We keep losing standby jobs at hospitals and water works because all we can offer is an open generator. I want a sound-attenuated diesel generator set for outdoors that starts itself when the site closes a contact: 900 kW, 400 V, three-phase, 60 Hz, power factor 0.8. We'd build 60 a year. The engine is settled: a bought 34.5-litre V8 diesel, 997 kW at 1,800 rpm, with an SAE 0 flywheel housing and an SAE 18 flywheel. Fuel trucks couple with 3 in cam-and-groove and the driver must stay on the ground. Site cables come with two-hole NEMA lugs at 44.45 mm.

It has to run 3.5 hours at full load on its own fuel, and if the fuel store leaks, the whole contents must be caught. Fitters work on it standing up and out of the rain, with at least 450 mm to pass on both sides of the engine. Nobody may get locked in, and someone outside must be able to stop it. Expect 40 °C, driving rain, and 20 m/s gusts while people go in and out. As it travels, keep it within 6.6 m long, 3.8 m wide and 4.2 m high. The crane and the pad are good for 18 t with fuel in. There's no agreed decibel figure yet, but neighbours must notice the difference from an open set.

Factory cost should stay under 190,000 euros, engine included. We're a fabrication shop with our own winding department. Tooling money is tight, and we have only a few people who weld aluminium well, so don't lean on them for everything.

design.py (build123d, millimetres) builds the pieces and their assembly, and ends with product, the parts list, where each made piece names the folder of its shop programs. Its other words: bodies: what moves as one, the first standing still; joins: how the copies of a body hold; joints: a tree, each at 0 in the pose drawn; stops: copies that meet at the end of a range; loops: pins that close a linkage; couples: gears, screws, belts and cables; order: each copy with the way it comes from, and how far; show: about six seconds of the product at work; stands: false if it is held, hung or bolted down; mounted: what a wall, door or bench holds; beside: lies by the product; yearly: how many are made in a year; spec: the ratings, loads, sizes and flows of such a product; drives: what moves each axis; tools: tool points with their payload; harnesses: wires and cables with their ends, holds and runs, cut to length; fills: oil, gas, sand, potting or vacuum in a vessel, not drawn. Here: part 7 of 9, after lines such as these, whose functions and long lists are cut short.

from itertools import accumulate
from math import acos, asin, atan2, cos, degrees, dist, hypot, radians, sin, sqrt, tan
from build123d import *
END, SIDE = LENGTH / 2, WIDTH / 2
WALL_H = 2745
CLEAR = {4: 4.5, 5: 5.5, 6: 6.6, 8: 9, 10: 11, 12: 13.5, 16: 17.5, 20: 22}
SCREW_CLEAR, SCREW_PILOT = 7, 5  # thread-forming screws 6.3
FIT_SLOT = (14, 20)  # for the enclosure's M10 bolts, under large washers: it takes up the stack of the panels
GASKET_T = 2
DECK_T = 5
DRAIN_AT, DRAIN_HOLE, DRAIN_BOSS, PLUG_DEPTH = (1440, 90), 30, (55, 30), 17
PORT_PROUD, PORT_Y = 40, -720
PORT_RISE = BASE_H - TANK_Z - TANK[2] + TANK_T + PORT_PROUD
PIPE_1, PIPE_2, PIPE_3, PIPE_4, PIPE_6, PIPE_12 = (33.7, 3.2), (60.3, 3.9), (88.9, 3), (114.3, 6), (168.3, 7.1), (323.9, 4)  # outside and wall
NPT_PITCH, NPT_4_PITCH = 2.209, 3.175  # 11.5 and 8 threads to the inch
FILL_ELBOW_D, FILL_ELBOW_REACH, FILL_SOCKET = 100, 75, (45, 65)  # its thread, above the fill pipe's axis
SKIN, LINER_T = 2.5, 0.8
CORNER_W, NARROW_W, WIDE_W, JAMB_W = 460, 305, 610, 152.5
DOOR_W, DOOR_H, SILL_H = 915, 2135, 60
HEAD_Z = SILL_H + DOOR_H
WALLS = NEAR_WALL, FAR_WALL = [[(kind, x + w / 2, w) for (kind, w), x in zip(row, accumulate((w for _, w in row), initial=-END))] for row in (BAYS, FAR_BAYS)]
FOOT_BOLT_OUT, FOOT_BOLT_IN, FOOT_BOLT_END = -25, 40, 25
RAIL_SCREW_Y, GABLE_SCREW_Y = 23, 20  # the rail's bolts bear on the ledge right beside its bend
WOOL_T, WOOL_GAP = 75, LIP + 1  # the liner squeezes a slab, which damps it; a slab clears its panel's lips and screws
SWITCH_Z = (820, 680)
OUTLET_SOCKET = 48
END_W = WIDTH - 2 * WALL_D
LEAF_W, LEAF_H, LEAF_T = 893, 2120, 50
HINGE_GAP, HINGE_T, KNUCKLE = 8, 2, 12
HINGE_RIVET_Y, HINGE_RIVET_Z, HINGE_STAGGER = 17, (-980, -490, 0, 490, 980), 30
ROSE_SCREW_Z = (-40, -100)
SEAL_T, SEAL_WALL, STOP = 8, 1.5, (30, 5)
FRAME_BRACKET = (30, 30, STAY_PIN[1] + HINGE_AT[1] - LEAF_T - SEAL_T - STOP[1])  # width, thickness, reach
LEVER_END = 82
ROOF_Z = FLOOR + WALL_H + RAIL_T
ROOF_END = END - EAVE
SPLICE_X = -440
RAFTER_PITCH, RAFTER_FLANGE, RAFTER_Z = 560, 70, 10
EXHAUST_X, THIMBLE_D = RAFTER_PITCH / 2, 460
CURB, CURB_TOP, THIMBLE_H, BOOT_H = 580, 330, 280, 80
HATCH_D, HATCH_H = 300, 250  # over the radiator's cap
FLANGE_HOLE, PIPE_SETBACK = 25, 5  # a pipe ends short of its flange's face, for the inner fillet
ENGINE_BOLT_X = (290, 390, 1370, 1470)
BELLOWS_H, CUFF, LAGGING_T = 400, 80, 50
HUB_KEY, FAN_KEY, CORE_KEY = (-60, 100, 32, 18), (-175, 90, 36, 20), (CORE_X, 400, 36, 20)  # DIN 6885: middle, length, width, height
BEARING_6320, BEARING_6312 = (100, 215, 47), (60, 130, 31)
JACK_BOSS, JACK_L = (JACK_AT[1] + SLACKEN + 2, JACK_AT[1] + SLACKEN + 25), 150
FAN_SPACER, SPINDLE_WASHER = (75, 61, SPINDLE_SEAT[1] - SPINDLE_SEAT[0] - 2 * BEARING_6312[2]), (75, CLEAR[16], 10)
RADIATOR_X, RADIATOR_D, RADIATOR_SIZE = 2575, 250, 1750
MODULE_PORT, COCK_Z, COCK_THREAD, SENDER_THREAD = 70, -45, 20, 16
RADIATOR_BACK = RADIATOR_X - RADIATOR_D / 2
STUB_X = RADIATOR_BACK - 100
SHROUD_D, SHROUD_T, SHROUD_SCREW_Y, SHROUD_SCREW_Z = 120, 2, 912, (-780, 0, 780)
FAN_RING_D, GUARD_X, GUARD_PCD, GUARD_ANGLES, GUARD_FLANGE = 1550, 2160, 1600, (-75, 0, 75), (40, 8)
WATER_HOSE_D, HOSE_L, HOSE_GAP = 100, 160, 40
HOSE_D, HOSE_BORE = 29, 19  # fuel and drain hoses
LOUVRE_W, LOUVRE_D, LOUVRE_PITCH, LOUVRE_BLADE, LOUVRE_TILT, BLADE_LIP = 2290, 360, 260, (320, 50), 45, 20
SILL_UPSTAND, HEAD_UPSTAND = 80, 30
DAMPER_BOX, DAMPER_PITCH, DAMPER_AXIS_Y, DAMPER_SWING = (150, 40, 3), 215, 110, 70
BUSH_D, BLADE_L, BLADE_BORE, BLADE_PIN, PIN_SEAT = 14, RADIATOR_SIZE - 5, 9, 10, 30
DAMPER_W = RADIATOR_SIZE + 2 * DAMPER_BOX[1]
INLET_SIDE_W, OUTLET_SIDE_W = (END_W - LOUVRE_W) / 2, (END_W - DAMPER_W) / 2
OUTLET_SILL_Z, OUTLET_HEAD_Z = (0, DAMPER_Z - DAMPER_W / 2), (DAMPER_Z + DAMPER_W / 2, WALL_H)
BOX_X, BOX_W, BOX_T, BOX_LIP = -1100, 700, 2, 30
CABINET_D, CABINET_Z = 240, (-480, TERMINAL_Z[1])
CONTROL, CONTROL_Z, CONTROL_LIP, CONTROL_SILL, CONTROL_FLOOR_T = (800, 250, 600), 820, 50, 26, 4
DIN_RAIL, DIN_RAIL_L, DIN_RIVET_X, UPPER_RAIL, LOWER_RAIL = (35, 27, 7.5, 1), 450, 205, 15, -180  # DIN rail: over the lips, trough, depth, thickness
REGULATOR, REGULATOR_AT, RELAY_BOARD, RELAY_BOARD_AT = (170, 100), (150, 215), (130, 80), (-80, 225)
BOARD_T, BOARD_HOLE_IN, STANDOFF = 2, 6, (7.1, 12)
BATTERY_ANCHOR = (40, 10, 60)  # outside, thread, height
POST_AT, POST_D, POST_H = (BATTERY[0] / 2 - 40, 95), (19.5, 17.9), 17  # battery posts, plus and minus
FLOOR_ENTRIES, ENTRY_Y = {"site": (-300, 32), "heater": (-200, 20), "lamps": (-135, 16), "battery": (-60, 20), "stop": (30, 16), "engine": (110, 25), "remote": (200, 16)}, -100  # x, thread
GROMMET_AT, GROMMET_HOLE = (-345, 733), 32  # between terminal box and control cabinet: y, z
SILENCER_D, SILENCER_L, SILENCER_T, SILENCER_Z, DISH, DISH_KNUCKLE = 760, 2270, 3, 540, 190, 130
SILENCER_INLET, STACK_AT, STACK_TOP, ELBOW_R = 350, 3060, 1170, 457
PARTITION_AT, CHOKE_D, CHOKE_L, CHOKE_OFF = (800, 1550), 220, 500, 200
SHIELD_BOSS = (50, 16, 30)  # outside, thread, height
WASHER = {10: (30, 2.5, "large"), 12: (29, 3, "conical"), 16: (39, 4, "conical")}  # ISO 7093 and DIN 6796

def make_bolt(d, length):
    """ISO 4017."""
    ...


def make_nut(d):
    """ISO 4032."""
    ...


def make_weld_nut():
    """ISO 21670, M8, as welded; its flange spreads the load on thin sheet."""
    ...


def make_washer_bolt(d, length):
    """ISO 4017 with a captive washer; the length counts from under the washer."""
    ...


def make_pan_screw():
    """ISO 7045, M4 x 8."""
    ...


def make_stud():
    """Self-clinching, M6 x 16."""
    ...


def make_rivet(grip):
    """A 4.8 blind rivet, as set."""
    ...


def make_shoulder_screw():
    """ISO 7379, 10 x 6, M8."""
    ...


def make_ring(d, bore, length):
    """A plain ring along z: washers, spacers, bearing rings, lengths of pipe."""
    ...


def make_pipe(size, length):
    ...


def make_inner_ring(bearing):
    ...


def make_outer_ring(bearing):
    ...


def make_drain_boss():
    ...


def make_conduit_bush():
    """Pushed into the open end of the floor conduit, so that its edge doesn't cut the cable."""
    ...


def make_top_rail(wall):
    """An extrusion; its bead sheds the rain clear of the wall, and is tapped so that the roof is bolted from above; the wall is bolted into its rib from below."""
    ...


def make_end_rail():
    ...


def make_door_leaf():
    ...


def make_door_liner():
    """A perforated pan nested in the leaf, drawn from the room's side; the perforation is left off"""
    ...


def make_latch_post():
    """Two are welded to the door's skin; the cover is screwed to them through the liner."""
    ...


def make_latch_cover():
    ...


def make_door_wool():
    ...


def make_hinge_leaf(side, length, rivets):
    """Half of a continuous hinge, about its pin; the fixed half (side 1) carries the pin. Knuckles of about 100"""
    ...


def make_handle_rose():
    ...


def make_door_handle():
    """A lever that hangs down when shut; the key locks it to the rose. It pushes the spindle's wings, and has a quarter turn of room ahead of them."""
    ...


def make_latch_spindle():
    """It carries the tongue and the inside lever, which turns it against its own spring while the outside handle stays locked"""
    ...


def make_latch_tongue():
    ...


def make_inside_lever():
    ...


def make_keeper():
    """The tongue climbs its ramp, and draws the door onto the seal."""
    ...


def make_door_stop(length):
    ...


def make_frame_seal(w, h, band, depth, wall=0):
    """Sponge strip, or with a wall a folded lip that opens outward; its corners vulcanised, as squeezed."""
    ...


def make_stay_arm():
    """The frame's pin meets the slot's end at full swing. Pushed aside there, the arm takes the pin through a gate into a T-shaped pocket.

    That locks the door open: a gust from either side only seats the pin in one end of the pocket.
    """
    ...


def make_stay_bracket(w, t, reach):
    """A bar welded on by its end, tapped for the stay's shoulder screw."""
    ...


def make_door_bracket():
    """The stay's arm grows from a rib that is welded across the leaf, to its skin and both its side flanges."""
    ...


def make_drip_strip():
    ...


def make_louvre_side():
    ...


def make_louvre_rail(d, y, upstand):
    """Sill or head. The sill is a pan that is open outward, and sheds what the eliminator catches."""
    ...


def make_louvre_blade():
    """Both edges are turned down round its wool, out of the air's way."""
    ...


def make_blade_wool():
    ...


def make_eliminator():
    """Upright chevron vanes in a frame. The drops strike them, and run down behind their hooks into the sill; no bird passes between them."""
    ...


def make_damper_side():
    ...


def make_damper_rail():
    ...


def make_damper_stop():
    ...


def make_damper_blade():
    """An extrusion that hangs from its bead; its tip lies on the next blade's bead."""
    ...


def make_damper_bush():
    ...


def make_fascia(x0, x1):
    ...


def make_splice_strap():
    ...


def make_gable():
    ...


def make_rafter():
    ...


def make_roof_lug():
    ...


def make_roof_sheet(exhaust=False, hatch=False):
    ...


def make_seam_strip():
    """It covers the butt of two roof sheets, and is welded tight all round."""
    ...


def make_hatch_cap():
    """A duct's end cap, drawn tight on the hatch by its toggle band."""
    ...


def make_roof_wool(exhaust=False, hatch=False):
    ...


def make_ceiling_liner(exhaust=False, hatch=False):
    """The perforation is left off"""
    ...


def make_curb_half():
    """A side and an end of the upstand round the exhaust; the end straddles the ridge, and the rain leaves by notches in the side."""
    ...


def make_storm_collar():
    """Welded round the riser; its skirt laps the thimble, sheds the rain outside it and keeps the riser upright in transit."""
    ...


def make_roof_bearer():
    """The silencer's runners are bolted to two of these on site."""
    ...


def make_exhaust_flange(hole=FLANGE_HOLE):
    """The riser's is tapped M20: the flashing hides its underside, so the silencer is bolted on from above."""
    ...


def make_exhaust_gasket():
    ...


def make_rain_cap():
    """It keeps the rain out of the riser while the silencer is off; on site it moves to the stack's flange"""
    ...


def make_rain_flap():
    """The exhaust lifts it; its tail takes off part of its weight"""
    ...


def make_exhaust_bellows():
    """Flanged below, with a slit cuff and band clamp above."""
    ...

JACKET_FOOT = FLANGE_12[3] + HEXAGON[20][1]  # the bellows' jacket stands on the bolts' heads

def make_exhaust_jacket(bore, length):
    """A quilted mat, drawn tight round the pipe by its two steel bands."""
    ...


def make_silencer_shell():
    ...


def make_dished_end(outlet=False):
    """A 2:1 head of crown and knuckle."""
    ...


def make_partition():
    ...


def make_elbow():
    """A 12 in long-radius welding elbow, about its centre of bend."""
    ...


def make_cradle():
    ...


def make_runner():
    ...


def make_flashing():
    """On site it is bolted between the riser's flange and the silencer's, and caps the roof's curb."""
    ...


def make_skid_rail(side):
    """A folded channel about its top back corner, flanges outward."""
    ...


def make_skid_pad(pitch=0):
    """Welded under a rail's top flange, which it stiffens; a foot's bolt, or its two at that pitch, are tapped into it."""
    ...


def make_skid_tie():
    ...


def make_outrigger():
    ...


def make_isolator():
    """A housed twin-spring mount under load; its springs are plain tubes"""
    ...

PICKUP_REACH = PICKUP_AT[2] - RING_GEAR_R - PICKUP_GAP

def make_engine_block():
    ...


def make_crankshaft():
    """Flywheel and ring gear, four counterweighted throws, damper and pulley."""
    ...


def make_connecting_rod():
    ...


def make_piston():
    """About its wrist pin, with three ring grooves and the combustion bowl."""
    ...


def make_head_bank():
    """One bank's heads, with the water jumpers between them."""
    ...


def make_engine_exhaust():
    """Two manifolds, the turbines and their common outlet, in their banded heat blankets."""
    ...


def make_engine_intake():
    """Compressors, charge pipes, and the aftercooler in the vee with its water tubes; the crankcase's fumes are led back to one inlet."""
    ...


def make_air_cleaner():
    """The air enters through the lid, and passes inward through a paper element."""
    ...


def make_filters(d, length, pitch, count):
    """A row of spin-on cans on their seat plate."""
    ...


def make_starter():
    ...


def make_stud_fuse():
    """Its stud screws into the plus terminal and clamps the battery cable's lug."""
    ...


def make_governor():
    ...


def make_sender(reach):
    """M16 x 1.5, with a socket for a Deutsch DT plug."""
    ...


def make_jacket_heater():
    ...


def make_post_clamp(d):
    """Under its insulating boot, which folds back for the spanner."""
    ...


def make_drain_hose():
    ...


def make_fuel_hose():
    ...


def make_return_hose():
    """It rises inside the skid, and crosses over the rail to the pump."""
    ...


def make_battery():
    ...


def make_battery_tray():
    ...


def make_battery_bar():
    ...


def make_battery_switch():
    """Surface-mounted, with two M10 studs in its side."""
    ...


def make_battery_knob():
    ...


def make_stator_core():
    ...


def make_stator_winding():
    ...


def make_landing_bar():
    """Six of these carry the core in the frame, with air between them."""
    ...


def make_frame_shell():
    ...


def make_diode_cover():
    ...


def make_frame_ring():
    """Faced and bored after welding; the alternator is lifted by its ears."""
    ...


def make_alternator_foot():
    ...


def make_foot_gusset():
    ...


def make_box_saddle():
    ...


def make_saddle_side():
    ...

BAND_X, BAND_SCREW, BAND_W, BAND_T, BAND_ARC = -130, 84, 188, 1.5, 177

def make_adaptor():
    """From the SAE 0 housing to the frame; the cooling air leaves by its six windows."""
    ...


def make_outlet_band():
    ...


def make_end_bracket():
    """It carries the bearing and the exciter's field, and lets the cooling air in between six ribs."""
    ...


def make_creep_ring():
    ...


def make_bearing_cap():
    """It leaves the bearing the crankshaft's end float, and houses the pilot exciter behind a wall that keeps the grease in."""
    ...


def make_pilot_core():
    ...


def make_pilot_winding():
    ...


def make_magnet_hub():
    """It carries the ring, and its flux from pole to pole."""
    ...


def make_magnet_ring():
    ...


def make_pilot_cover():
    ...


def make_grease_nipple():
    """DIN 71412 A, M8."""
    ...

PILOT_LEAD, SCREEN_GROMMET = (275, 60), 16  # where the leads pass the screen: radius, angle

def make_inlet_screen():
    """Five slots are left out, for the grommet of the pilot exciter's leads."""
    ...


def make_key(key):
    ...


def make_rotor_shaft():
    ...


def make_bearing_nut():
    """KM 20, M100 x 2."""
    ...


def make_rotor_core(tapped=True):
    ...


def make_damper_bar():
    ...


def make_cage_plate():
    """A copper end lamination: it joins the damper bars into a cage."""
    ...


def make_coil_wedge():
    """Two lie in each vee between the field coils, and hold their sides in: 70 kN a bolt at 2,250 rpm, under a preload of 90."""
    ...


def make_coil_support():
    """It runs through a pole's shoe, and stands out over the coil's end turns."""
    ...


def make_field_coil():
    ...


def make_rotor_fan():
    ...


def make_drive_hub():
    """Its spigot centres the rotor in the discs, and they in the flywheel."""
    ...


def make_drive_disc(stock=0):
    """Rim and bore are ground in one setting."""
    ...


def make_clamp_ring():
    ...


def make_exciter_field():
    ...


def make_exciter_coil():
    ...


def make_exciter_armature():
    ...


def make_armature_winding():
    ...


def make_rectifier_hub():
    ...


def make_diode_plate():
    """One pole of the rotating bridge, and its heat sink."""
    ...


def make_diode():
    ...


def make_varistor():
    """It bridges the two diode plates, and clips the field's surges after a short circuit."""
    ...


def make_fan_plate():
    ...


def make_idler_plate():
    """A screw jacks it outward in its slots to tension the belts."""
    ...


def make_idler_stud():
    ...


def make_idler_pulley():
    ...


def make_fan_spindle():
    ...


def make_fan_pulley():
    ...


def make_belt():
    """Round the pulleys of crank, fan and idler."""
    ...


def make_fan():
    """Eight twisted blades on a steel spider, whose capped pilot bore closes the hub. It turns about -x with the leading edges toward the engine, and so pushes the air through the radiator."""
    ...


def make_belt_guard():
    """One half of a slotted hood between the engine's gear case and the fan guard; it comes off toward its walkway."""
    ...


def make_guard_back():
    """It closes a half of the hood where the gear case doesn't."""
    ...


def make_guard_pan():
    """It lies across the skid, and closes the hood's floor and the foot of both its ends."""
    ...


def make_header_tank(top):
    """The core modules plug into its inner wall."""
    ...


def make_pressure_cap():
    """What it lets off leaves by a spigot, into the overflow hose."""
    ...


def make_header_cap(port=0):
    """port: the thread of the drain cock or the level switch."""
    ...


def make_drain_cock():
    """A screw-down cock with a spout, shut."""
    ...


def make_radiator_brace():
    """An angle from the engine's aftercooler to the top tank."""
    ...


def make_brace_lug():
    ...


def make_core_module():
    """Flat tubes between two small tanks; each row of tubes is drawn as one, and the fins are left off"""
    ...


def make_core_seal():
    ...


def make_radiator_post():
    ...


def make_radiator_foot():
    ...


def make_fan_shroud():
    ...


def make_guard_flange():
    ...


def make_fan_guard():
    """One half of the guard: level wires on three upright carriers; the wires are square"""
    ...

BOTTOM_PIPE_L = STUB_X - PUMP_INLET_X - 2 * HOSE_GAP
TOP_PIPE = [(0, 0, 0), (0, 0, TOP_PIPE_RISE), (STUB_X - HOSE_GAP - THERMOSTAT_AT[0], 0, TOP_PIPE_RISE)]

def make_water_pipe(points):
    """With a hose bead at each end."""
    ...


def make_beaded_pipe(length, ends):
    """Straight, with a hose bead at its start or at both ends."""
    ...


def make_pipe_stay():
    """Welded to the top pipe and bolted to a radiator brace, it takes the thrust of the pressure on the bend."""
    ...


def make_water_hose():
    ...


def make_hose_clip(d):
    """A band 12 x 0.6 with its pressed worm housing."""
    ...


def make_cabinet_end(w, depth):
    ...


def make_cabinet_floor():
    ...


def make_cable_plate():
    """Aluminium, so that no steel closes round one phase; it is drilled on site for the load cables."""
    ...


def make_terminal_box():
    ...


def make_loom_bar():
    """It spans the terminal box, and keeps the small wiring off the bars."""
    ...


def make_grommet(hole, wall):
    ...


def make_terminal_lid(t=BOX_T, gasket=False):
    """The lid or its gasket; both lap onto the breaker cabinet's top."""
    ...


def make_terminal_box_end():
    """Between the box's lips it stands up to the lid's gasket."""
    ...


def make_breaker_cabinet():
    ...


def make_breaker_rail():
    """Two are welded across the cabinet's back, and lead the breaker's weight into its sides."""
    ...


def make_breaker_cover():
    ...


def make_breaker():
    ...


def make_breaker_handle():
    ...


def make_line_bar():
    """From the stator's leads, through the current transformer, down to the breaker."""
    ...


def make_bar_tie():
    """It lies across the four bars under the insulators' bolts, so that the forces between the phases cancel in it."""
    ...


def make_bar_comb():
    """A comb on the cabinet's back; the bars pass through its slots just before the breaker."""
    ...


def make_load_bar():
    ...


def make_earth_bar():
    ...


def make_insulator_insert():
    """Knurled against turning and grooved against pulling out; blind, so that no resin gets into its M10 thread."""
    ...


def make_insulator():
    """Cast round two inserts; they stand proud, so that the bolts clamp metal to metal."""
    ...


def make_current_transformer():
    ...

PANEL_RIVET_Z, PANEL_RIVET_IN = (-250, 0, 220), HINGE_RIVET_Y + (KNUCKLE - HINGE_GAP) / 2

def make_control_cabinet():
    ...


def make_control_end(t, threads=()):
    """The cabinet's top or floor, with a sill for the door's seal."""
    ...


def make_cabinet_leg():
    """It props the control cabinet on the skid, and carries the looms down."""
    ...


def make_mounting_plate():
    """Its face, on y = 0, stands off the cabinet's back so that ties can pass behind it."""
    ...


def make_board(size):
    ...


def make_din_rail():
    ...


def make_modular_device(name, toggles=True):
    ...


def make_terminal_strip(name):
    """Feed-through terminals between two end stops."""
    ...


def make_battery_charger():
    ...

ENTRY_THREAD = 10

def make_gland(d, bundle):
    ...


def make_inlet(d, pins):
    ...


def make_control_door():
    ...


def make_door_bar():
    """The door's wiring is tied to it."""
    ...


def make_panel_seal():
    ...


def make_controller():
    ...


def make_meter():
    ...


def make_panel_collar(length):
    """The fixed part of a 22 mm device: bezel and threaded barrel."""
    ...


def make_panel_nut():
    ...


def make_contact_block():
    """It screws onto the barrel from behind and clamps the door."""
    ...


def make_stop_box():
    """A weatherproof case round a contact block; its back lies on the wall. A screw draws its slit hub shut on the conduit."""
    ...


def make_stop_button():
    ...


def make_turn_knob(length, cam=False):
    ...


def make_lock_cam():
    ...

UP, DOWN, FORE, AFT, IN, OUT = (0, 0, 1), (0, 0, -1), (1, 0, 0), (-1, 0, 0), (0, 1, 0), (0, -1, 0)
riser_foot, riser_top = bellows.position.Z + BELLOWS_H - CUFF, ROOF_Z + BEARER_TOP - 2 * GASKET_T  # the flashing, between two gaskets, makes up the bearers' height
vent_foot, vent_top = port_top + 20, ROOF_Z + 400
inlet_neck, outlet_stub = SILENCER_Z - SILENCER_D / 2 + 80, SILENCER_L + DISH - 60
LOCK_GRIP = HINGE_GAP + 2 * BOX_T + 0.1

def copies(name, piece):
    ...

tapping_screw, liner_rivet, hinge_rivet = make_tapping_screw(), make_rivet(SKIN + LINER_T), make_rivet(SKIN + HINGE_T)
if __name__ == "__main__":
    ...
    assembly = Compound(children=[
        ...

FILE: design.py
        *copies("Stop box", make_stop_box()),  # Stop box
        *copies("Conduit bush", make_conduit_bush()),  # Conduit bush
        *copies("Near top rail", make_top_rail(NEAR_WALL)),  # Near top rail
        *copies("Far top rail", make_top_rail(FAR_WALL)),  # Far top rail
        *copies("End rail", make_end_rail()),  # End rail
        *copies("Door leaf", make_door_leaf()),  # Door leaf
        *copies("Door wool", make_door_wool()),  # Door wool
        *copies("Door liner", make_door_liner()),  # Door liner
        *copies("Frame hinge leaf", make_hinge_leaf(1, LEAF_H - 20, HINGE_RIVET_Z)),  # Frame hinge leaf
        *copies("Door hinge leaf", make_hinge_leaf(-1, LEAF_H - 20, HINGE_RIVET_Z)),  # Door hinge leaf
        *copies("Long rivet", hinge_rivet),  # Long rivet
        *copies("Handle rose", make_handle_rose()),  # Handle rose
        *copies("Bolt M5x10", make_bolt(5, 10)),  # Bolt M5x10
        *copies("Door handle", make_door_handle()),  # Door handle
        *copies("Latch spindle", make_latch_spindle()),  # Latch spindle
        *copies("Latch tongue", make_latch_tongue()),  # Latch tongue
        *copies("Latch post", make_latch_post()),  # Latch post
        *copies("Latch cover", make_latch_cover()),  # Latch cover
        *copies("Inside lever", make_inside_lever()),  # Inside lever
        *copies("Keeper", make_keeper()),  # Keeper
        *copies("Bolt M8x16", make_bolt(8, 16)),  # Bolt M8x16
        *copies("Side stop", make_door_stop(DOOR_H)),  # Side stop
        *copies("Cross stop", make_door_stop(DOOR_W - 2 * STOP[0])),  # Cross stop
        *copies("Door seal", make_frame_seal(DOOR_W - 16, DOOR_H - 16, STOP[0] - 8, SEAL_T, SEAL_WALL)),  # Door seal
        *copies("Frame stay bracket", make_stay_bracket(*FRAME_BRACKET)),  # Frame stay bracket
        *copies("Door stay bracket", make_door_bracket()),  # Door stay bracket
        *copies("Stay arm", make_stay_arm()),  # Stay arm
        *copies("Stay screw", make_shoulder_screw()),  # Stay screw
        *copies("Drip strip", make_drip_strip()),  # Drip strip
        *copies("Louvre side", make_louvre_side()),  # Louvre side
        *copies("Louvre sill", make_louvre_rail(FIT_SLOT[0], FOOT_BOLT_IN, SILL_UPSTAND)),  # Louvre sill
        *copies("Louvre head", make_louvre_rail(SCREW_PILOT, GABLE_SCREW_Y, HEAD_UPSTAND)),  # Louvre head
        *copies("Louvre blade", make_louvre_blade()),  # Louvre blade
        *copies("Blade wool", make_blade_wool()),  # Blade wool
        *copies("Eliminator", make_eliminator()),  # Eliminator
        *copies("Damper side", make_damper_side()),  # Damper side
        *copies("Damper rail", make_damper_rail()),  # Damper rail
        *copies("Damper stop", make_damper_stop()),  # Damper stop
        *copies("Damper blade", make_damper_blade()),  # Damper blade
        *copies("Damper bush", make_damper_bush()),  # Damper bush
        *copies("Damper pin", make_ring(BLADE_PIN, 0, 50)),  # Damper pin
        *copies("Radiator gasket", make_frame_seal(DAMPER_W, DAMPER_W, DAMPER_BOX[1], END - DAMPER_BOX[0] - RADIATOR_BACK - RADIATOR_D)),  # Radiator gasket
        *copies("Short fascia", make_fascia(-ROOF_END, SPLICE_X)),  # Short fascia
        *copies("Long fascia", make_fascia(SPLICE_X, ROOF_END)),  # Long fascia
        *copies("Splice strap", make_splice_strap()),  # Splice strap
        *copies("Gable", make_gable()),  # Gable
        *copies("Roof lug", make_roof_lug()),  # Roof lug
        *copies("Rafter", make_rafter()),  # Rafter
        *copies("Roof sheet", make_roof_sheet()),  # Roof sheet
        *copies("Exhaust roof sheet", make_roof_sheet(exhaust=True)),  # Exhaust roof sheet
        *copies("Hatch roof sheet", make_roof_sheet(hatch=True)),  # Hatch roof sheet
        *copies("Seam strip", make_seam_strip()),  # Seam strip
        *copies("Hatch collar", make_pipe((HATCH_D, SKIN), HATCH_H)),  # Hatch collar
        *copies("Hatch cap", make_hatch_cap()),  # Hatch cap
        *copies("Roof thimble", make_pipe((THIMBLE_D, SKIN), THIMBLE_H)),  # Roof thimble
        *copies("Curb half", make_curb_half()),  # Curb half
        *copies("Roof bearer", make_roof_bearer()),  # Roof bearer
        *copies("Roof wool", make_roof_wool()),  # Roof wool
        *copies("Exhaust roof wool", make_roof_wool(exhaust=True)),  # Exhaust roof wool
        *copies("Hatch roof wool", make_roof_wool(hatch=True)),  # Hatch roof wool
        *copies("Exhaust ceiling liner", make_ceiling_liner(exhaust=True)),  # Exhaust ceiling liner
        *copies("Ceiling liner", make_ceiling_liner()),  # Ceiling liner
        *copies("Hatch ceiling liner", make_ceiling_liner(hatch=True)),  # Hatch ceiling liner
        *copies("Roof bolt", make_washer_bolt(10, 20)),  # Roof bolt
        *copies("Exhaust bellows", make_exhaust_bellows()),  # Exhaust bellows
        *copies("Exhaust riser", make_pipe(PIPE_12, riser_top - PIPE_SETBACK - riser_foot)),  # Exhaust riser
        *copies("Storm collar", make_storm_collar()),  # Storm collar
        *copies("Bellows jacket", make_exhaust_jacket(PIPE_12[0] + 48, BELLOWS_H - JACKET_FOOT)),  # Bellows jacket
        *copies("Riser jacket", make_exhaust_jacket(PIPE_12[0], ROOF_Z + THIMBLE_H - riser_foot - CUFF)),  # Riser jacket
        *copies("Riser flange", make_exhaust_flange(20)),  # Riser flange
        *copies("Exhaust gasket", make_exhaust_gasket()),  # Exhaust gasket
        *copies("Rain cap", make_rain_cap()),  # Rain cap
        *copies("Rain flap", make_rain_flap()),  # Rain flap
        *copies("Exhaust flange", make_exhaust_flange()),  # Exhaust flange
        *copies("Silencer shell", make_silencer_shell()),  # Silencer shell
        *copies("Closed dish", make_dished_end()),  # Closed dish
        *copies("Outlet dish", make_dished_end(outlet=True)),  # Outlet dish
        *copies("Partition", make_partition()),  # Partition
        *copies("Choke tube", make_pipe((CHOKE_D, SILENCER_T), CHOKE_L)),  # Choke tube
        *copies("Silencer inlet", make_pipe(PIPE_12, inlet_neck)),  # Silencer inlet
        *copies("Silencer outlet", make_pipe(PIPE_12, STACK_AT - ELBOW_R - outlet_stub)),  # Silencer outlet
        *copies("Stack elbow", make_elbow()),  # Stack elbow
        *copies("Stack pipe", make_pipe(PIPE_12, STACK_TOP - PIPE_SETBACK - SILENCER_Z - ELBOW_R)),  # Stack pipe
        *copies("Cradle", make_cradle()),  # Cradle
        *copies("Runner", make_runner()),  # Runner
        *copies("Shield boss", make_ring(*SHIELD_BOSS)),  # Shield boss
        *copies("Silencer boss", make_drain_boss()),  # Silencer boss
        *copies("Flashing", make_flashing()),  # Flashing
        *copies("Isolator", make_isolator()),  # Isolator
        *copies("Bolt M16x30", make_bolt(16, 30)),  # Bolt M16x30
        *copies("Bolt M20x40", make_bolt(20, 40)),  # Bolt M20x40
        *copies("Near skid rail", make_skid_rail(-1)),  # Near skid rail
        *copies("Far skid rail", make_skid_rail(1)),  # Far skid rail
        *copies("Skid tie", make_skid_tie()),  # Skid tie
        *copies("Outrigger", make_outrigger()),  # Outrigger
        *copies("Mounting bolt", make_bolt(20, 60)),  # Mounting bolt
        *copies("Skid pad", make_skid_pad()),  # Skid pad
        *copies("Engine pad", make_skid_pad(ENGINE_BOLT_X[1] - ENGINE_BOLT_X[0])),  # Engine pad
        *copies("Engine block", make_engine_block()),  # Engine block
        *copies("Crankshaft", make_crankshaft()),  # Crankshaft
        *copies("Cylinder head", make_head_bank()),  # Cylinder head
        *copies("Connecting rod", make_connecting_rod()),  # Connecting rod
        *copies("Piston", make_piston()),  # Piston
        *copies("Engine exhaust", make_engine_exhaust()),  # Engine exhaust
        *copies("Engine intake", make_engine_intake()),  # Engine intake
        *copies("Air cleaner", make_air_cleaner()),  # Air cleaner
        *copies("Oil filter", make_filters(135, 300, 180, 3)),  # Oil filter
        *copies("Fuel filter", make_filters(110, 250, 140, 2)),  # Fuel filter
        *copies("Starter", make_starter()),  # Starter
        *copies("Governor", make_governor()),  # Governor
        *copies("Stud fuse", make_stud_fuse()),  # Stud fuse
        *copies("Speed pickup", make_sender(PICKUP_REACH)),  # Speed pickup
        *copies("Oil sender", make_sender(14)),  # Oil sender
        *copies("Coolant sender", make_sender(30)),  # Coolant sender
        *copies("Jacket heater", make_jacket_heater()),  # Jacket heater
        *copies("Drain hose", make_drain_hose()),  # Drain hose
        *copies("Fuel hose", make_fuel_hose()),  # Fuel hose
        *copies("Return hose", make_return_hose()),  # Return hose
        *copies("Hose clip", make_hose_clip(HOSE_D)),  # Hose clip
        *copies("Battery tray", make_battery_tray()),  # Battery tray
        *copies("Battery anchor", make_ring(*BATTERY_ANCHOR)),  # Battery anchor
        *copies("Battery", make_battery()),  # Battery
        *copies("Battery bar", make_battery_bar()),  # Battery bar
        *copies("Battery bolt", make_bolt(10, 200)),  # Battery bolt
        *copies("Plus clamp", make_post_clamp(POST_D[0])),  # Plus clamp
        *copies("Minus clamp", make_post_clamp(POST_D[1])),  # Minus clamp
        *copies("Battery switch", make_battery_switch()),  # Battery switch
        *copies("Battery knob", make_battery_knob()),  # Battery knob
        *copies("Stator core", make_stator_core()),  # Stator core
        *copies("Stator winding", make_stator_winding()),  # Stator winding
        *copies("Landing bar", make_landing_bar()),  # Landing bar
        *copies("Frame shell", make_frame_shell()),  # Frame shell
        *copies("Diode cover", make_diode_cover()),  # Diode cover
        *copies("Frame ring", make_frame_ring()),  # Frame ring
        *copies("Alternator foot", make_alternator_foot()),  # Alternator foot
        *copies("Foot gusset", make_foot_gusset()),  # Foot gusset
        *copies("Box saddle", make_box_saddle()),  # Box saddle
        *copies("Saddle side", make_saddle_side()),  # Saddle side
        *copies("Adaptor", make_adaptor()),  # Adaptor
        *copies("Housing bolt", make_bolt(12, 40)),  # Housing bolt
        *copies("Bolt M16x50", make_bolt(16, 50)),  # Bolt M16x50
        *copies("Outlet band", make_outlet_band()),  # Outlet band
        *copies("End bracket", make_end_bracket()),  # End bracket
        *copies("Bearing cap", make_bearing_cap()),  # Bearing cap
        *copies("Bolt M10x30", make_bolt(10, 30)),  # Bolt M10x30
        *copies("Grease nipple", make_grease_nipple()),  # Grease nipple
        *copies("Inlet screen", make_inlet_screen()),  # Inlet screen
        *copies("Rotor bearing inner", make_inner_ring(BEARING_6320)),  # Rotor bearing inner
        *copies("Rotor bearing outer", make_outer_ring(BEARING_6320)),  # Rotor bearing outer
        *copies("Creep ring", make_creep_ring()),  # Creep ring
        *copies("Bearing nut", make_bearing_nut()),  # Bearing nut
        *copies("Rotor shaft", make_rotor_shaft()),  # Rotor shaft
        *copies("Hub key", make_key(HUB_KEY)),  # Hub key
        *copies("Fan key", make_key(FAN_KEY)),  # Fan key
        *copies("Core key", make_key(CORE_KEY)),  # Core key
        *copies("Rotor core", make_rotor_core()),  # Rotor core
        *copies("Damper bar", make_damper_bar()),  # Damper bar
        *copies("Cage plate", make_cage_plate()),  # Cage plate
        *copies("Field coil", make_field_coil()),  # Field coil
        *copies("Coil wedge", make_coil_wedge()),  # Coil wedge
        *copies("Wedge bolt", make_washer_bolt(16, 130)),  # Wedge bolt
        *copies("Coil support", make_coil_support()),  # Coil support
        *copies("Rotor fan", make_rotor_fan()),  # Rotor fan
        *copies("Drive hub", make_drive_hub()),  # Drive hub
        *copies("Drive disc", make_drive_disc()),  # Drive disc
        *copies("Clamp ring", make_clamp_ring()),  # Clamp ring
        *copies("Bolt M20x50", make_bolt(20, 50)),  # Bolt M20x50
        *copies("Exciter field", make_exciter_field()),  # Exciter field
        *copies("Exciter coil", make_exciter_coil()),  # Exciter coil
        *copies("Exciter armature", make_exciter_armature()),  # Exciter armature
        *copies("Armature winding", make_armature_winding()),  # Armature winding
        *copies("Rectifier hub", make_rectifier_hub()),  # Rectifier hub
        *copies("Diode plate", make_diode_plate()),  # Diode plate
        *copies("Diode", make_diode()),  # Diode
        *copies("Reverse diode", make_diode()),  # Reverse diode
        *copies("Diode plate bolt", make_bolt(8, 25)),  # Diode plate bolt
        *copies("Varistor", make_varistor()),  # Varistor
        *copies("Pilot core", make_pilot_core()),  # Pilot core
        *copies("Pilot winding", make_pilot_winding()),  # Pilot winding
        *copies("Magnet hub", make_magnet_hub()),  # Magnet hub
        *copies("Magnet ring", make_magnet_ring()),  # Magnet ring
        *copies("Pilot cover", make_pilot_cover()),  # Pilot cover
        *copies("Pilot gland", make_gland(16, 6)),  # Pilot gland
        *copies("Screen grommet", make_grommet(SCREEN_GROMMET, BAND_T)),  # Screen grommet
        *copies("Fan plate", make_fan_plate()),  # Fan plate
        *copies("Idler plate", make_idler_plate()),  # Idler plate
        *copies("Idler bolt", make_washer_bolt(16, 50)),  # Idler bolt
        *copies("Idler stud", make_idler_stud()),  # Idler stud
        *copies("Idler pulley", make_idler_pulley()),  # Idler pulley
        *copies("Jacking screw", make_bolt(12, JACK_L)),  # Jacking screw
        *copies("Nut M12", make_nut(12)),  # Nut M12
        *copies("Fan spindle", make_fan_spindle()),  # Fan spindle
        *copies("Fan bearing inner", make_inner_ring(BEARING_6312)),  # Fan bearing inner
        *copies("Fan bearing outer", make_outer_ring(BEARING_6312)),  # Fan bearing outer
        *copies("Bearing spacer", make_ring(*FAN_SPACER)),  # Bearing spacer
        *copies("Spindle washer", make_ring(75, CLEAR[16], 10)),  # Spindle washer
        *copies("Fan pulley", make_fan_pulley()),  # Fan pulley
        *copies("Belt", make_belt()),  # Belt
        *copies("Fan", make_fan()),  # Fan
        *copies("Belt guard", make_belt_guard()),  # Belt guard
        *copies("Guard back", make_guard_back()),  # Guard back
        *copies("Guard pan", make_guard_pan()),  # Guard pan
        *copies("Bottom tank", make_header_tank(False)),  # Bottom tank
        *copies("Top tank", make_header_tank(True)),  # Top tank
        *copies("Header cap", make_header_cap()),  # Header cap
        *copies("Drain header cap", make_header_cap(COCK_THREAD)),  # Drain header cap
        *copies("Drain cock", make_drain_cock()),  # Drain cock
        *copies("Switch header cap", make_header_cap(SENDER_THREAD)),  # Switch header cap
        *copies("Coolant level switch", make_sender(45)),  # Coolant level switch
        *copies("Water stub", make_beaded_pipe(RADIATOR_BACK - STUB_X, 1)),  # Water stub
        *copies("Filler neck", make_pipe(PIPE_2, PORT_PROUD)),  # Filler neck
        *copies("Pressure cap", make_pressure_cap()),  # Pressure cap
        *copies("Core module", make_core_module()),  # Core module
        *copies("Core seal", make_core_seal()),  # Core seal
        *copies("Radiator post", make_radiator_post()),  # Radiator post
        *copies("Bolt M12x20", make_bolt(12, 20)),  # Bolt M12x20
        *copies("Radiator foot", make_radiator_foot()),  # Radiator foot
        *copies("Brace lug", make_brace_lug()),  # Brace lug
        *copies("Radiator brace", make_radiator_brace()),  # Radiator brace
        *copies("Fan shroud", make_fan_shroud()),  # Fan shroud
        *copies("Fan ring", make_ring(FAN_RING_D + 2 * SHROUD_T, FAN_RING_D, RADIATOR_BACK - SHROUD_D - GUARD_X)),  # Fan ring
        *copies("Guard flange", make_guard_flange()),  # Guard flange
        *copies("Fan guard", make_fan_guard()),  # Fan guard
        *copies("Top water pipe", make_water_pipe(TOP_PIPE)),  # Top water pipe
        *copies("Pipe stay", make_pipe_stay()),  # Pipe stay
        *copies("Bottom water pipe", make_beaded_pipe(BOTTOM_PIPE_L, 2)),  # Bottom water pipe
        *copies("Water hose", make_water_hose()),  # Water hose
        *copies("Water hose clip", make_hose_clip(WATER_HOSE_D)),  # Water hose clip
        *copies("Terminal box", make_terminal_box()),  # Terminal box
        *copies("Terminal box end", make_terminal_box_end()),  # Terminal box end
        *copies("Lid gasket", make_terminal_lid(GASKET_T, gasket=True)),  # Lid gasket
        *copies("Terminal lid", make_terminal_lid()),  # Terminal lid
        *copies("Breaker cabinet", make_breaker_cabinet()),  # Breaker cabinet
        *copies("Cabinet top", make_cabinet_end(BOX_W, CABINET_D)),  # Cabinet top
        *copies("Cabinet floor", make_cabinet_floor()),  # Cabinet floor
        *copies("Breaker rail", make_breaker_rail()),  # Breaker rail
        *copies("Cable plate", make_cable_plate()),  # Cable plate
        *copies("Breaker cover", make_breaker_cover()),  # Breaker cover
        *copies("Breaker", make_breaker()),  # Breaker
        *copies("Breaker handle", make_breaker_handle()),  # Breaker handle
        *copies("Bolt M10x20", make_bolt(10, 20)),  # Bolt M10x20
        *copies("Line bar", make_line_bar()),  # Line bar
        *copies("Load bar", make_load_bar()),  # Load bar
        *copies("Earth bar", make_earth_bar()),  # Earth bar
        *copies("Insulator", make_insulator()),  # Insulator
        *copies("Insulator insert", make_insulator_insert()),  # Insulator insert
        *copies("Bar bolt", make_bolt(10, 40)),  # Bar bolt
        *copies("Bar tie", make_bar_tie()),  # Bar tie
        *copies("Bar comb", make_bar_comb()),  # Bar comb
        *copies("Current transformer", make_current_transformer()),  # Current transformer
        *copies("Washer bolt M12x35", make_washer_bolt(12, 35)),  # Washer bolt M12x35
        *copies("Loom bar", make_loom_bar()),  # Loom bar
        *copies("Grommet", make_grommet(GROMMET_HOLE, 2 * BOX_T)),  # Grommet
        *copies("Control cabinet", make_control_cabinet()),  # Control cabinet
        *copies("Control cabinet end", make_control_end(BOX_T)),  # Control cabinet end
        *copies("Control cabinet floor", make_control_end(CONTROL_FLOOR_T, FLOOR_ENTRIES.values())),  # Control cabinet floor
        *copies("Cabinet leg", make_cabinet_leg()),  # Cabinet leg
        *copies("Mounting plate", make_mounting_plate()),  # Mounting plate
        *copies("DIN rail", make_din_rail()),  # DIN rail
        *copies("Rail rivet", make_rivet(DIN_RAIL[3] + BOX_T)),  # Rail rivet
        *copies("Site switch", make_modular_device("Site switch")),  # Site switch
        *copies("Heater breaker", make_modular_device("Heater breaker")),  # Heater breaker
        *copies("Auxiliary breaker", make_modular_device("Auxiliary breaker")),  # Auxiliary breaker
        *copies("Battery charger", make_battery_charger()),  # Battery charger
        *copies("Control breaker", make_modular_device("Control breaker")),  # Control breaker
        *copies("Fuse holder", make_modular_device("Fuse holder", toggles=False)),  # Fuse holder
        *copies("Short terminal strip", make_terminal_strip("Short terminal strip")),  # Short terminal strip
        *copies("Long terminal strip", make_terminal_strip("Long terminal strip")),  # Long terminal strip
        *copies("Engine terminal strip", make_terminal_strip("Engine terminal strip")),  # Engine terminal strip
        *copies("Standoff", make_ring(STANDOFF[0], 4, STANDOFF[1])),  # Standoff
        *copies("Regulator board", make_board(REGULATOR)),  # Regulator board
        *copies("Relay board", make_board(RELAY_BOARD)),  # Relay board
        *copies("Board screw", make_pan_screw()),  # Board screw
        *copies("Earth stud", make_stud()),  # Earth stud
        *copies("Earth nut", make_nut(6)),  # Earth nut
        *copies("Site inlet", make_inlet(32, 3)),  # Site inlet
        *copies("Remote inlet", make_inlet(16, 2)),  # Remote inlet
        *copies("Cable gland", make_gland(20, 10.1)),  # Cable gland
        *copies("Lamp gland", make_gland(16, 7.1)),  # Lamp gland
        *copies("Loom gland", make_gland(25, 12.7)),  # Loom gland
        *copies("Control nut", make_weld_nut()),  # Control nut
        *copies("Control door", make_control_door()),  # Control door
        *copies("Door bar", make_door_bar()),  # Door bar
        *copies("Cabinet hinge leaf", make_hinge_leaf(1, CONTROL[2] - 20, PANEL_RIVET_Z)),  # Cabinet hinge leaf
        *copies("Panel hinge leaf", make_hinge_leaf(-1, CONTROL[2] - 20, PANEL_RIVET_Z)),  # Panel hinge leaf
        *copies("Cabinet hinge rivet", make_rivet(HINGE_T + BOX_T)),  # Cabinet hinge rivet
        *copies("Panel seal", make_panel_seal()),  # Panel seal
        *copies("Controller", make_controller()),  # Controller
        *copies("Meter", make_meter()),  # Meter
        *copies("Stop collar", make_panel_collar(20)),  # Stop collar
        *copies("Stop button", make_stop_button()),  # Stop button
        *copies("Selector collar", make_panel_collar(20)),  # Selector collar
        *copies("Selector knob", make_turn_knob(20)),  # Selector knob
        *copies("Contact block", make_contact_block()),  # Contact block
        *copies("Lock collar", make_panel_collar(12)),  # Lock collar
        *copies("Lock knob", make_turn_knob(LOCK_GRIP, cam=True)),  # Lock knob
        *copies("Lock nut", make_panel_nut()),  # Lock nut
        *copies("Lock cam", make_lock_cam()),  # Lock cam
    ])


# ================================================================ the product
GREY, BASE_GREY, YELLOW, STOVE_BLACK, BLANKET = "#989da4 paint", "#85888a paint", "#d8a423 paint", "#2f2f33 paint", "#b9bcbf paint"
ENGINE = "diesel engine, a V8 motor of 34.5 L, 997 kW at 1800 rpm, turbocharged and aftercooled, with 24 V starter and charging alternator"
MAIN_BREAKER = "moulded-case circuit breaker, 4 poles, 400 V 2000 A 65 kA, with shunt trip and phase barriers"
RAIN_CAP = "flanged counterweighted exhaust rain cap 12 in"
IDLER = "belt idler, four grooves SPB 160, with sealed bearings on a stud M24"
FAN_BEARING = "sealed ball bearing 6312-2RS, 60 x 130 x 31, greased for life"
LEVER_HANDLE = "locking lever handle with a lost-motion spindle for inside release, return springs and quarter-turn stops"
STOP_SWITCH = "emergency stop switch 22 mm, latching, twist to release"
SELECTOR_SWITCH = "selector switch 22 mm, three positions with detents"
QUARTER_TURN = "quarter-turn lock with a key cylinder in its wing knob, detents and stops"
BATTERY_SWITCH = "battery master switch 32 V 500 A, 2500 A for cranking, with a detented knob"
LIGHT_SWITCH = "weatherproof two-way light switch with a detented rocker, in a cast box with a conduit clamp in each hub, 230 V 10 A"
COARSE = {5: 0.8, 6: 1, 8: 1.25, 10: 1.5, 12: 1.75, 16: 2, 20: 2.5, 24: 3}


def made(material, finish):
    return {"material": material, "finish": finish}


def unit(name, material, finish, kg, threads=()):
    return {"bought": name, "material": material, "finish": finish, "grams": round(1000 * kg, 1), **({"threads": threads} if threads else {})}


def thread(d, pitch, start, end, male=False):
    return {"male": male, "d": d, "pitch": pitch, "from": start, "to": end}


def tapped(d, depth, way, mouths):
    return [thread(d, COARSE[d], p, Vector(p) + Vector(way) * depth) for p in mouths]


def pipe_socket(size):
    return [thread(size[0], NPT_4_PITCH if size > PIPE_2 else NPT_PITCH, (0, 0, -20), (0, 0, 0))]


def nipple(entry, size, length):
    """A pipe with an NPT thread on its upper end."""
    return {**entry, "threads": [{**pipe_socket(size)[0], "male": True, "from": (0, 0, length), "to": (0, 0, length - 20)}]}


def fill_thread(male=False):
    return thread(PIPE_3[0], NPT_4_PITCH, (0, 0, FILL_SOCKET[1]), (0, 0, FILL_SOCKET[0]), male)


def vent_pipe(size):
    pitch = pipe_socket(size)[0]["pitch"]
    return {**BASE_STEEL, "threads": [thread(size[0], pitch, (0, 0, z), (0, 0, z + 20), True) for z in (0, vent_top - vent_foot - 20)]}


def pipe_coupling(inches, size, kg):
    return unit(f"pipe coupling {inches} in NPT", "steel", "zinc steel", kg, [*pipe_socket(size), {**pipe_socket(size)[0], "from": (0, 0, 40), "to": (0, 0, 20)}])

def pipe_plug(size, d, kg):
    return unit(f"square-head pipe plug {size} in NPT", "malleable iron", "zinc steel", kg, [thread(d, NPT_PITCH, (0, 0, 0), (0, 0, -PLUG_DEPTH), True)])


def hose_clip(span, kg):
    return {**unit(f"worm-drive hose clip {span}", "stainless steel 304", "stainless steel", kg), "flexible": True}


def barrel(length, d=22):
    return [thread(d, 1.5, (0, 0, 0), (0, 0, -length), True)]


def gland(d):
    return unit(f"cable gland M{d} x 1.5", "PA6", "black plastic", d / 1500, barrel(ENTRY_THREAD, d))


def washer_bolt(d, length, kg=0.055, grade=""):
    return unit(f"hexagon bolt M{d}x{length}{grade} with captive {WASHER[d][2]} washer", "steel", "zinc steel", kg, [thread(d, COARSE[d], (0, 0, 0), (0, 0, -length), True)])


def rail_unit(name, kg, finish="light grey plastic"):
    return unit(f"{name}, with a spring clip for a DIN rail", "PA6 V0", finish, kg)


def wool(w, h, t, note=""):
    """Semi-rigid slab, which its supplier cuts to fit a bay of that size."""
    return unit(f"mineral wool slab {w:.0f} x {h:.0f} x {t}, 60 kg/m3{note}", "mineral wool", "#b5a26b felt", w * h * t * 60e-9)


BASE_STEEL, BLACK_STEEL, SET_STEEL, EXHAUST_STEEL = (made("mild steel S235", paint) for paint in (BASE_GREY, "black paint", YELLOW, STOVE_BLACK))
WALL_SHEET, WALL_BAR, WALL_PROFILE = (made(f"aluminium {grade}", GREY) for grade in ("5052-H32", "6061-T6", "6063-T6"))
BARE_SHEET, STAINLESS, SET_SHEET = made("aluminium 5052-H32", "aluminium"), made("stainless steel 304", "stainless steel"), made("steel DC01", YELLOW)
CORE_STEEL, WINDING, COPPER_BAR = made("electrical steel M400-50A", "steel"), made("copper winding", "copper"), made("copper ETP", "tin")
GALVANISED, CONDUIT_STEEL, BOARD = made("galvanised steel DX51D", "zinc steel"), made("mild steel S235", "zinc steel"), made("FR4", "green plastic")
GLASS_MAT = made("GPO-3 laminate", "#9c2a20 plastic")
BARE_STEEL = made("mild steel S235", "steel")  # shut inside a weldment, where no paint gets
TAPPING = unit("hexagon washer head tapping screw ISO 7053 6.3x19", "stainless steel 304", "stainless steel", 0.007, [thread(6.3, -1.8, (0, 0, 0), (0, 0, -19), True)])
SHOULDER_SCREW = unit("shoulder screw ISO 7379 10x6 M8, hardened and zinc-plated", "steel", "zinc steel", 0.018, [thread(8, 1.25, (0, 0, -6), (0, 0, -16), True)])
SHORT_RIVET, LONG_RIVET = ({**unit(f"blind rivet 4.8x{length}", "stainless steel 304", "stainless steel", 0.002), "set": True} for length in (8, 10))

PIECES = {
    # base and tank
    "Timber block": made("pine", "pine"),
    "Near channel": BASE_STEEL,
    "Far channel": BASE_STEEL,
    "Inlet end channel": BASE_STEEL,
    "Outlet end channel": BASE_STEEL,
    "Lifting lug": BASE_STEEL,
    "Bulkhead": BASE_STEEL,
    "Floor beam": BASE_STEEL,
    "Basin floor": BASE_STEEL,
    "Basin bearer": BASE_STEEL,
    "Rear deck": BASE_STEEL,
    "Tank deck": BASE_STEEL,
    "Front deck": BASE_STEEL,
    "Gland plate": BARE_SHEET,
    "Bolt M6x12": {"bought": "ISO4017 M6x12"},
    "Mounting rail": BASE_STEEL,
    "Earth pad": made("stainless steel 304", "#33312d paint"),  # its contact face stays bare
    "Tank foot": BASE_STEEL,
    "Tank trough": BASE_STEEL,
    "Near tank end": BASE_STEEL,
    "Far tank end": BASE_STEEL,
    "Tank baffle": BARE_STEEL,
    "Tank lid": BASE_STEEL,
    "Tank riser": nipple(BASE_STEEL, PIPE_2, PORT_RISE),
    "Relief riser": nipple(BASE_STEEL, PIPE_4, PORT_RISE),
    "Fill tower": nipple(BASE_STEEL, PIPE_6, PORT_RISE),
    "Fill pipe": BARE_STEEL,
    "Fill elbow": unit("forged elbow 3 in, weld end by NPT socket", "mild steel S235", "steel", 2.5, [fill_thread()]),
    "Overfill valve": unit("float-operated overfill valve 3 in NPT with drop tube, for a 6 in opening", "aluminium 6061-T6", "aluminium", 2.5, [fill_thread(True)]),
    "Basin vent nipple": nipple(BASE_STEEL, PIPE_4, DECK_T + PORT_PROUD),
    "Leak switch nipple": nipple(BASE_STEEL, PIPE_2, DECK_T + PORT_PROUD),
    "Inlet neck": BARE_STEEL,
    "Inlet pad": BASE_STEEL,
    "Inlet gasket": made("rubber NBR", "black rubber"),
    "Fill adaptor": unit("flanged dry-break cam-and-groove adaptor 3 in", "aluminium", "aluminium", 2.2),
    "Bolt M12x30": {"bought": "ISO4017 M12x30"},
    "Dust cap": unit("cam-lever dust cap 3 in, with its two clamp arms", "aluminium", "aluminium", 0.8),
    "Drain boss": BASE_STEEL,
    "Drain plug": pipe_plug("1", PIPE_1[0], 0.2),
    "Fill cap": unit("lockable fuel fill cap 6 in NPT", "aluminium", "red paint", 1.6, pipe_socket(PIPE_6)),
    "Level gauge": unit("ultrasonic fuel level gauge 2 in NPT, two-wire, 24 V 0.5 W", "aluminium", "aluminium", 0.5, pipe_socket(PIPE_2)),
    "Emergency vent": unit("weighted emergency tank vent 4 in NPT, 3.5 kPa", "cast iron", "aluminium", 4.5, pipe_socket(PIPE_4)),
    "Dip tube": unit("fuel dip tube 2 in NPT with hose tail", "brass", "brass", 1.5, pipe_socket(PIPE_2)),
    "Leak switch": unit("float switch 2 in NPT, 24 V 0.5 A", "stainless steel 304", "stainless steel", 0.8, pipe_socket(PIPE_2)),
    "Vent coupling": pipe_coupling(2, PIPE_2, 0.7),
    "Vent pipe": vent_pipe(PIPE_2),
    "Vent boot": unit("pipe flashing boot for a 2 in pipe", "rubber EPDM", "grey rubber", 0.12),
    "Vent cap": unit("screened mushroom tank vent 2 in NPT", "aluminium", "aluminium", 0.4, pipe_socket(PIPE_2)),
    "Relief coupling": pipe_coupling(4, PIPE_4, 1.9),
    "Relief pipe": vent_pipe(PIPE_4),
    "Relief boot": unit("pipe flashing boot for a 4 in pipe", "rubber EPDM", "grey rubber", 0.22),
    # walls
    "Left corner panel": WALL_SHEET,
    "Right corner panel": WALL_SHEET,
    "Narrow panel": WALL_SHEET,
    "Switch panel": WALL_SHEET,
    "Narrow drain panel": WALL_SHEET,
    "Wide drain panel": WALL_SHEET,
    "Wide panel": WALL_SHEET,
    "Latch jamb": WALL_SHEET,
    "Hinge jamb": WALL_SHEET,
    "Door header": WALL_SHEET,
    "Door sill": WALL_SHEET,
    "Inlet side panel": WALL_SHEET,
    "Outlet side panel": WALL_SHEET,
    "Outlet sill panel": WALL_SHEET,
    "Outlet head panel": WALL_SHEET,
    "Tapping screw": TAPPING,
    "Wall bolt": washer_bolt(10, 16, 0.033),
    "Foot sealant": unit("polyurethane joint sealant, four 600 ml sausages", "rubber PU", "grey rubber", 2.7),
    "Corner wool": wool(CORNER_W, WALL_H, WOOL_T),
    "Narrow wool": wool(NARROW_W, WALL_H, WOOL_T),
    "Narrow drain wool": wool(NARROW_W, WALL_H, WOOL_T, ", pierced"),
    "Wide drain wool": wool(WIDE_W, WALL_H, WOOL_T, ", pierced"),
    "Wide wool": wool(WIDE_W, WALL_H, WOOL_T),
    "Jamb wool": wool(JAMB_W, WALL_H, WOOL_T),
    "Header wool": wool(DOOR_W, WALL_H - HEAD_Z, WOOL_T),
    "Outlet side wool": wool(OUTLET_SIDE_W, WALL_H, WOOL_T),
    "Outlet sill wool": wool(DAMPER_W, OUTLET_SILL_Z[1], WOOL_T),
    "Outlet head wool": wool(DAMPER_W, WALL_H - OUTLET_HEAD_Z[0], WOOL_T),
    "Left liner": BARE_SHEET,
    "Right liner": BARE_SHEET,
    "Middle liner": BARE_SHEET,
    "Far liner": BARE_SHEET,
    "Far end liner": BARE_SHEET,
    "Header liner": BARE_SHEET,
    "Inlet side liner": BARE_SHEET,
    "Outlet side liner": BARE_SHEET,
    "Outlet sill liner": BARE_SHEET,
    "Outlet head liner": BARE_SHEET,
    "Short rivet": SHORT_RIVET,
    "Drain outlet": WALL_BAR,
    "Outlet plug": pipe_plug("1 1/2", OUTLET_SOCKET, 0.4),
    "Light switch": unit(LIGHT_SWITCH, "aluminium", "grey paint", 0.5, tapped(6, 20, IN, [(0, 0, z - sum(SWITCH_Z) / 2) for z in SWITCH_Z])),
    "Light rocker": unit(LIGHT_SWITCH, "PC", "white plastic", 0.015),
    "Switch spacer": unit("round spacer M6 x 70", "aluminium", "aluminium", 0.02),
    "Switch bolt": {"bought": "ISO4017 M6x90"},
    "Lamp": unit("weatherproof LED lamp with a conduit clamp in each hub, 230 V 36 W", "PC V0", "white plastic", 1.8),
    "Lamp conduit": CONDUIT_STEEL,
    "Switch conduit": CONDUIT_STEEL,
    "Riser conduit": CONDUIT_STEEL,
    "Floor conduit": BASE_STEEL,
    "Stop conduit": BASE_STEEL,
    "Stop box": unit("one-hole control station IP66 with a break contact 24 V 6 A and a 1 in conduit clamp in its hub", "aluminium", GREY, 0.6, [thread(22, 1.5, (0, 0, 0), (0, 0, -24))]),
    "Conduit bush": unit("push-in insulating bush for 1 in conduit", "PA6", "black plastic", 0.005),
    "Near top rail": WALL_BAR,
    "Far top rail": WALL_BAR,
    "End rail": WALL_SHEET,
    # doors
    "Door leaf": WALL_SHEET,
    "Door wool": wool(LEAF_W, LEAF_H, LEAF_T - 5),
    "Door liner": BARE_SHEET,
    "Frame hinge leaf": unit("continuous hinge 2100 x 2", "stainless steel 304", "stainless steel", 2),
    "Door hinge leaf": unit("continuous hinge 2100 x 2", "stainless steel 304", "stainless steel", 1.6),
    "Long rivet": LONG_RIVET,
    "Handle rose": unit(LEVER_HANDLE, "zinc", "#2a2c2f paint", 0.4, tapped(5, 10, OUT, [(0, 0, z) for z in ROSE_SCREW_Z])),
    "Bolt M5x10": {"bought": "ISO4017 M5x10"},
    "Door handle": unit(LEVER_HANDLE, "zinc", "#3a3c40 paint", 0.6),
    "Latch spindle": unit(LEVER_HANDLE, "steel", "zinc steel", 0.12, tapped(6, 20, OUT, [(0, LEVER_END - 2, 0)])),
    "Latch tongue": STAINLESS,
    "Latch post": WALL_BAR,
    "Latch cover": BARE_SHEET,
    "Inside lever": unit("inside release lever for a 10 mm square spindle", "zinc", "chrome", 0.3),
    "Keeper": STAINLESS,
    "Bolt M8x16": {"bought": "ISO4017 M8x16"},
    "Side stop": WALL_SHEET,
    "Cross stop": WALL_SHEET,
    "Door seal": unit("self-adhesive EPDM sponge lip seal 22 x 11, 50 N/m at 3 mm", "foam", "black rubber", 0.25),
    "Frame stay bracket": WALL_BAR,
    "Door stay bracket": WALL_BAR,
    "Stay arm": STAINLESS,
    "Stay screw": SHOULDER_SCREW,
    "Drip strip": WALL_SHEET,
    # air inlet and outlet
    "Louvre side": WALL_SHEET,
    "Louvre sill": WALL_SHEET,
    "Louvre head": WALL_SHEET,
    "Louvre blade": WALL_SHEET,
    "Blade wool": wool(LOUVRE_W, *LOUVRE_BLADE, ", faced with glass cloth"),
    "Eliminator": unit("vane droplet eliminator 2285 x 2740 x 80, vanes at 25, for 5 m/s at its face", "aluminium 6063-T6", "aluminium", 85),
    "Damper side": WALL_PROFILE,
    "Damper rail": WALL_PROFILE,
    "Damper stop": WALL_PROFILE,
    "Damper blade": WALL_PROFILE,
    "Damper bush": unit("flanged polymer bush 10 x 14 x 12", "PA6", "black plastic", 0.002),
    "Damper pin": {"bought": "ISO2338 10x50"},
    "Radiator gasket": unit("EPDM sponge duct seal 40 x 70", "foam", "black rubber", 2.5),
    # roof
    "Short fascia": WALL_SHEET,
    "Long fascia": WALL_SHEET,
    "Splice strap": WALL_SHEET,
    "Gable": WALL_SHEET,
    "Roof lug": WALL_SHEET,
    "Rafter": WALL_SHEET,
    "Roof sheet": WALL_SHEET,
    "Exhaust roof sheet": WALL_SHEET,
    "Hatch roof sheet": WALL_SHEET,
    "Seam strip": WALL_SHEET,
    "Hatch collar": WALL_SHEET,
    "Hatch cap": unit("duct end cap 300 with seal and toggle band clamp", "aluminium", "aluminium", 0.6),
    "Roof thimble": WALL_SHEET,
    "Curb half": WALL_SHEET,
    "Roof bearer": WALL_SHEET,
    "Roof wool": wool(RAFTER_PITCH - RAFTER_FLANGE, END_W, 100),
    "Exhaust roof wool": wool(RAFTER_PITCH - RAFTER_FLANGE, END_W, 100, ", pierced"),
    "Hatch roof wool": wool(RAFTER_PITCH - RAFTER_FLANGE, END_W, 100, ", with one hole"),
    "Exhaust ceiling liner": BARE_SHEET,
    "Ceiling liner": BARE_SHEET,
    "Hatch ceiling liner": BARE_SHEET,
    "Roof bolt": washer_bolt(10, 20, 0.035),
    # exhaust and silencer
    "Exhaust bellows": unit("exhaust bellows DN300 with flange, cuff and band clamp", "stainless steel 316", "stainless steel", 26),
    "Exhaust riser": EXHAUST_STEEL,
    "Storm collar": made("steel DC01", STOVE_BLACK),
    "Bellows jacket": unit("exhaust insulation jacket 372 x 370 x 50, 650 C, with a band clamp at each end", "mineral wool", BLANKET, 4),
    "Riser jacket": unit("exhaust insulation jacket 324 x 430 x 50, 650 C, with a band clamp at each end", "mineral wool", BLANKET, 4),
    "Riser flange": EXHAUST_STEEL,
    "Exhaust gasket": unit("steel-reinforced graphite gasket, 12 in Class 150, full face", "graphite", "dark grey paint", 0.35),
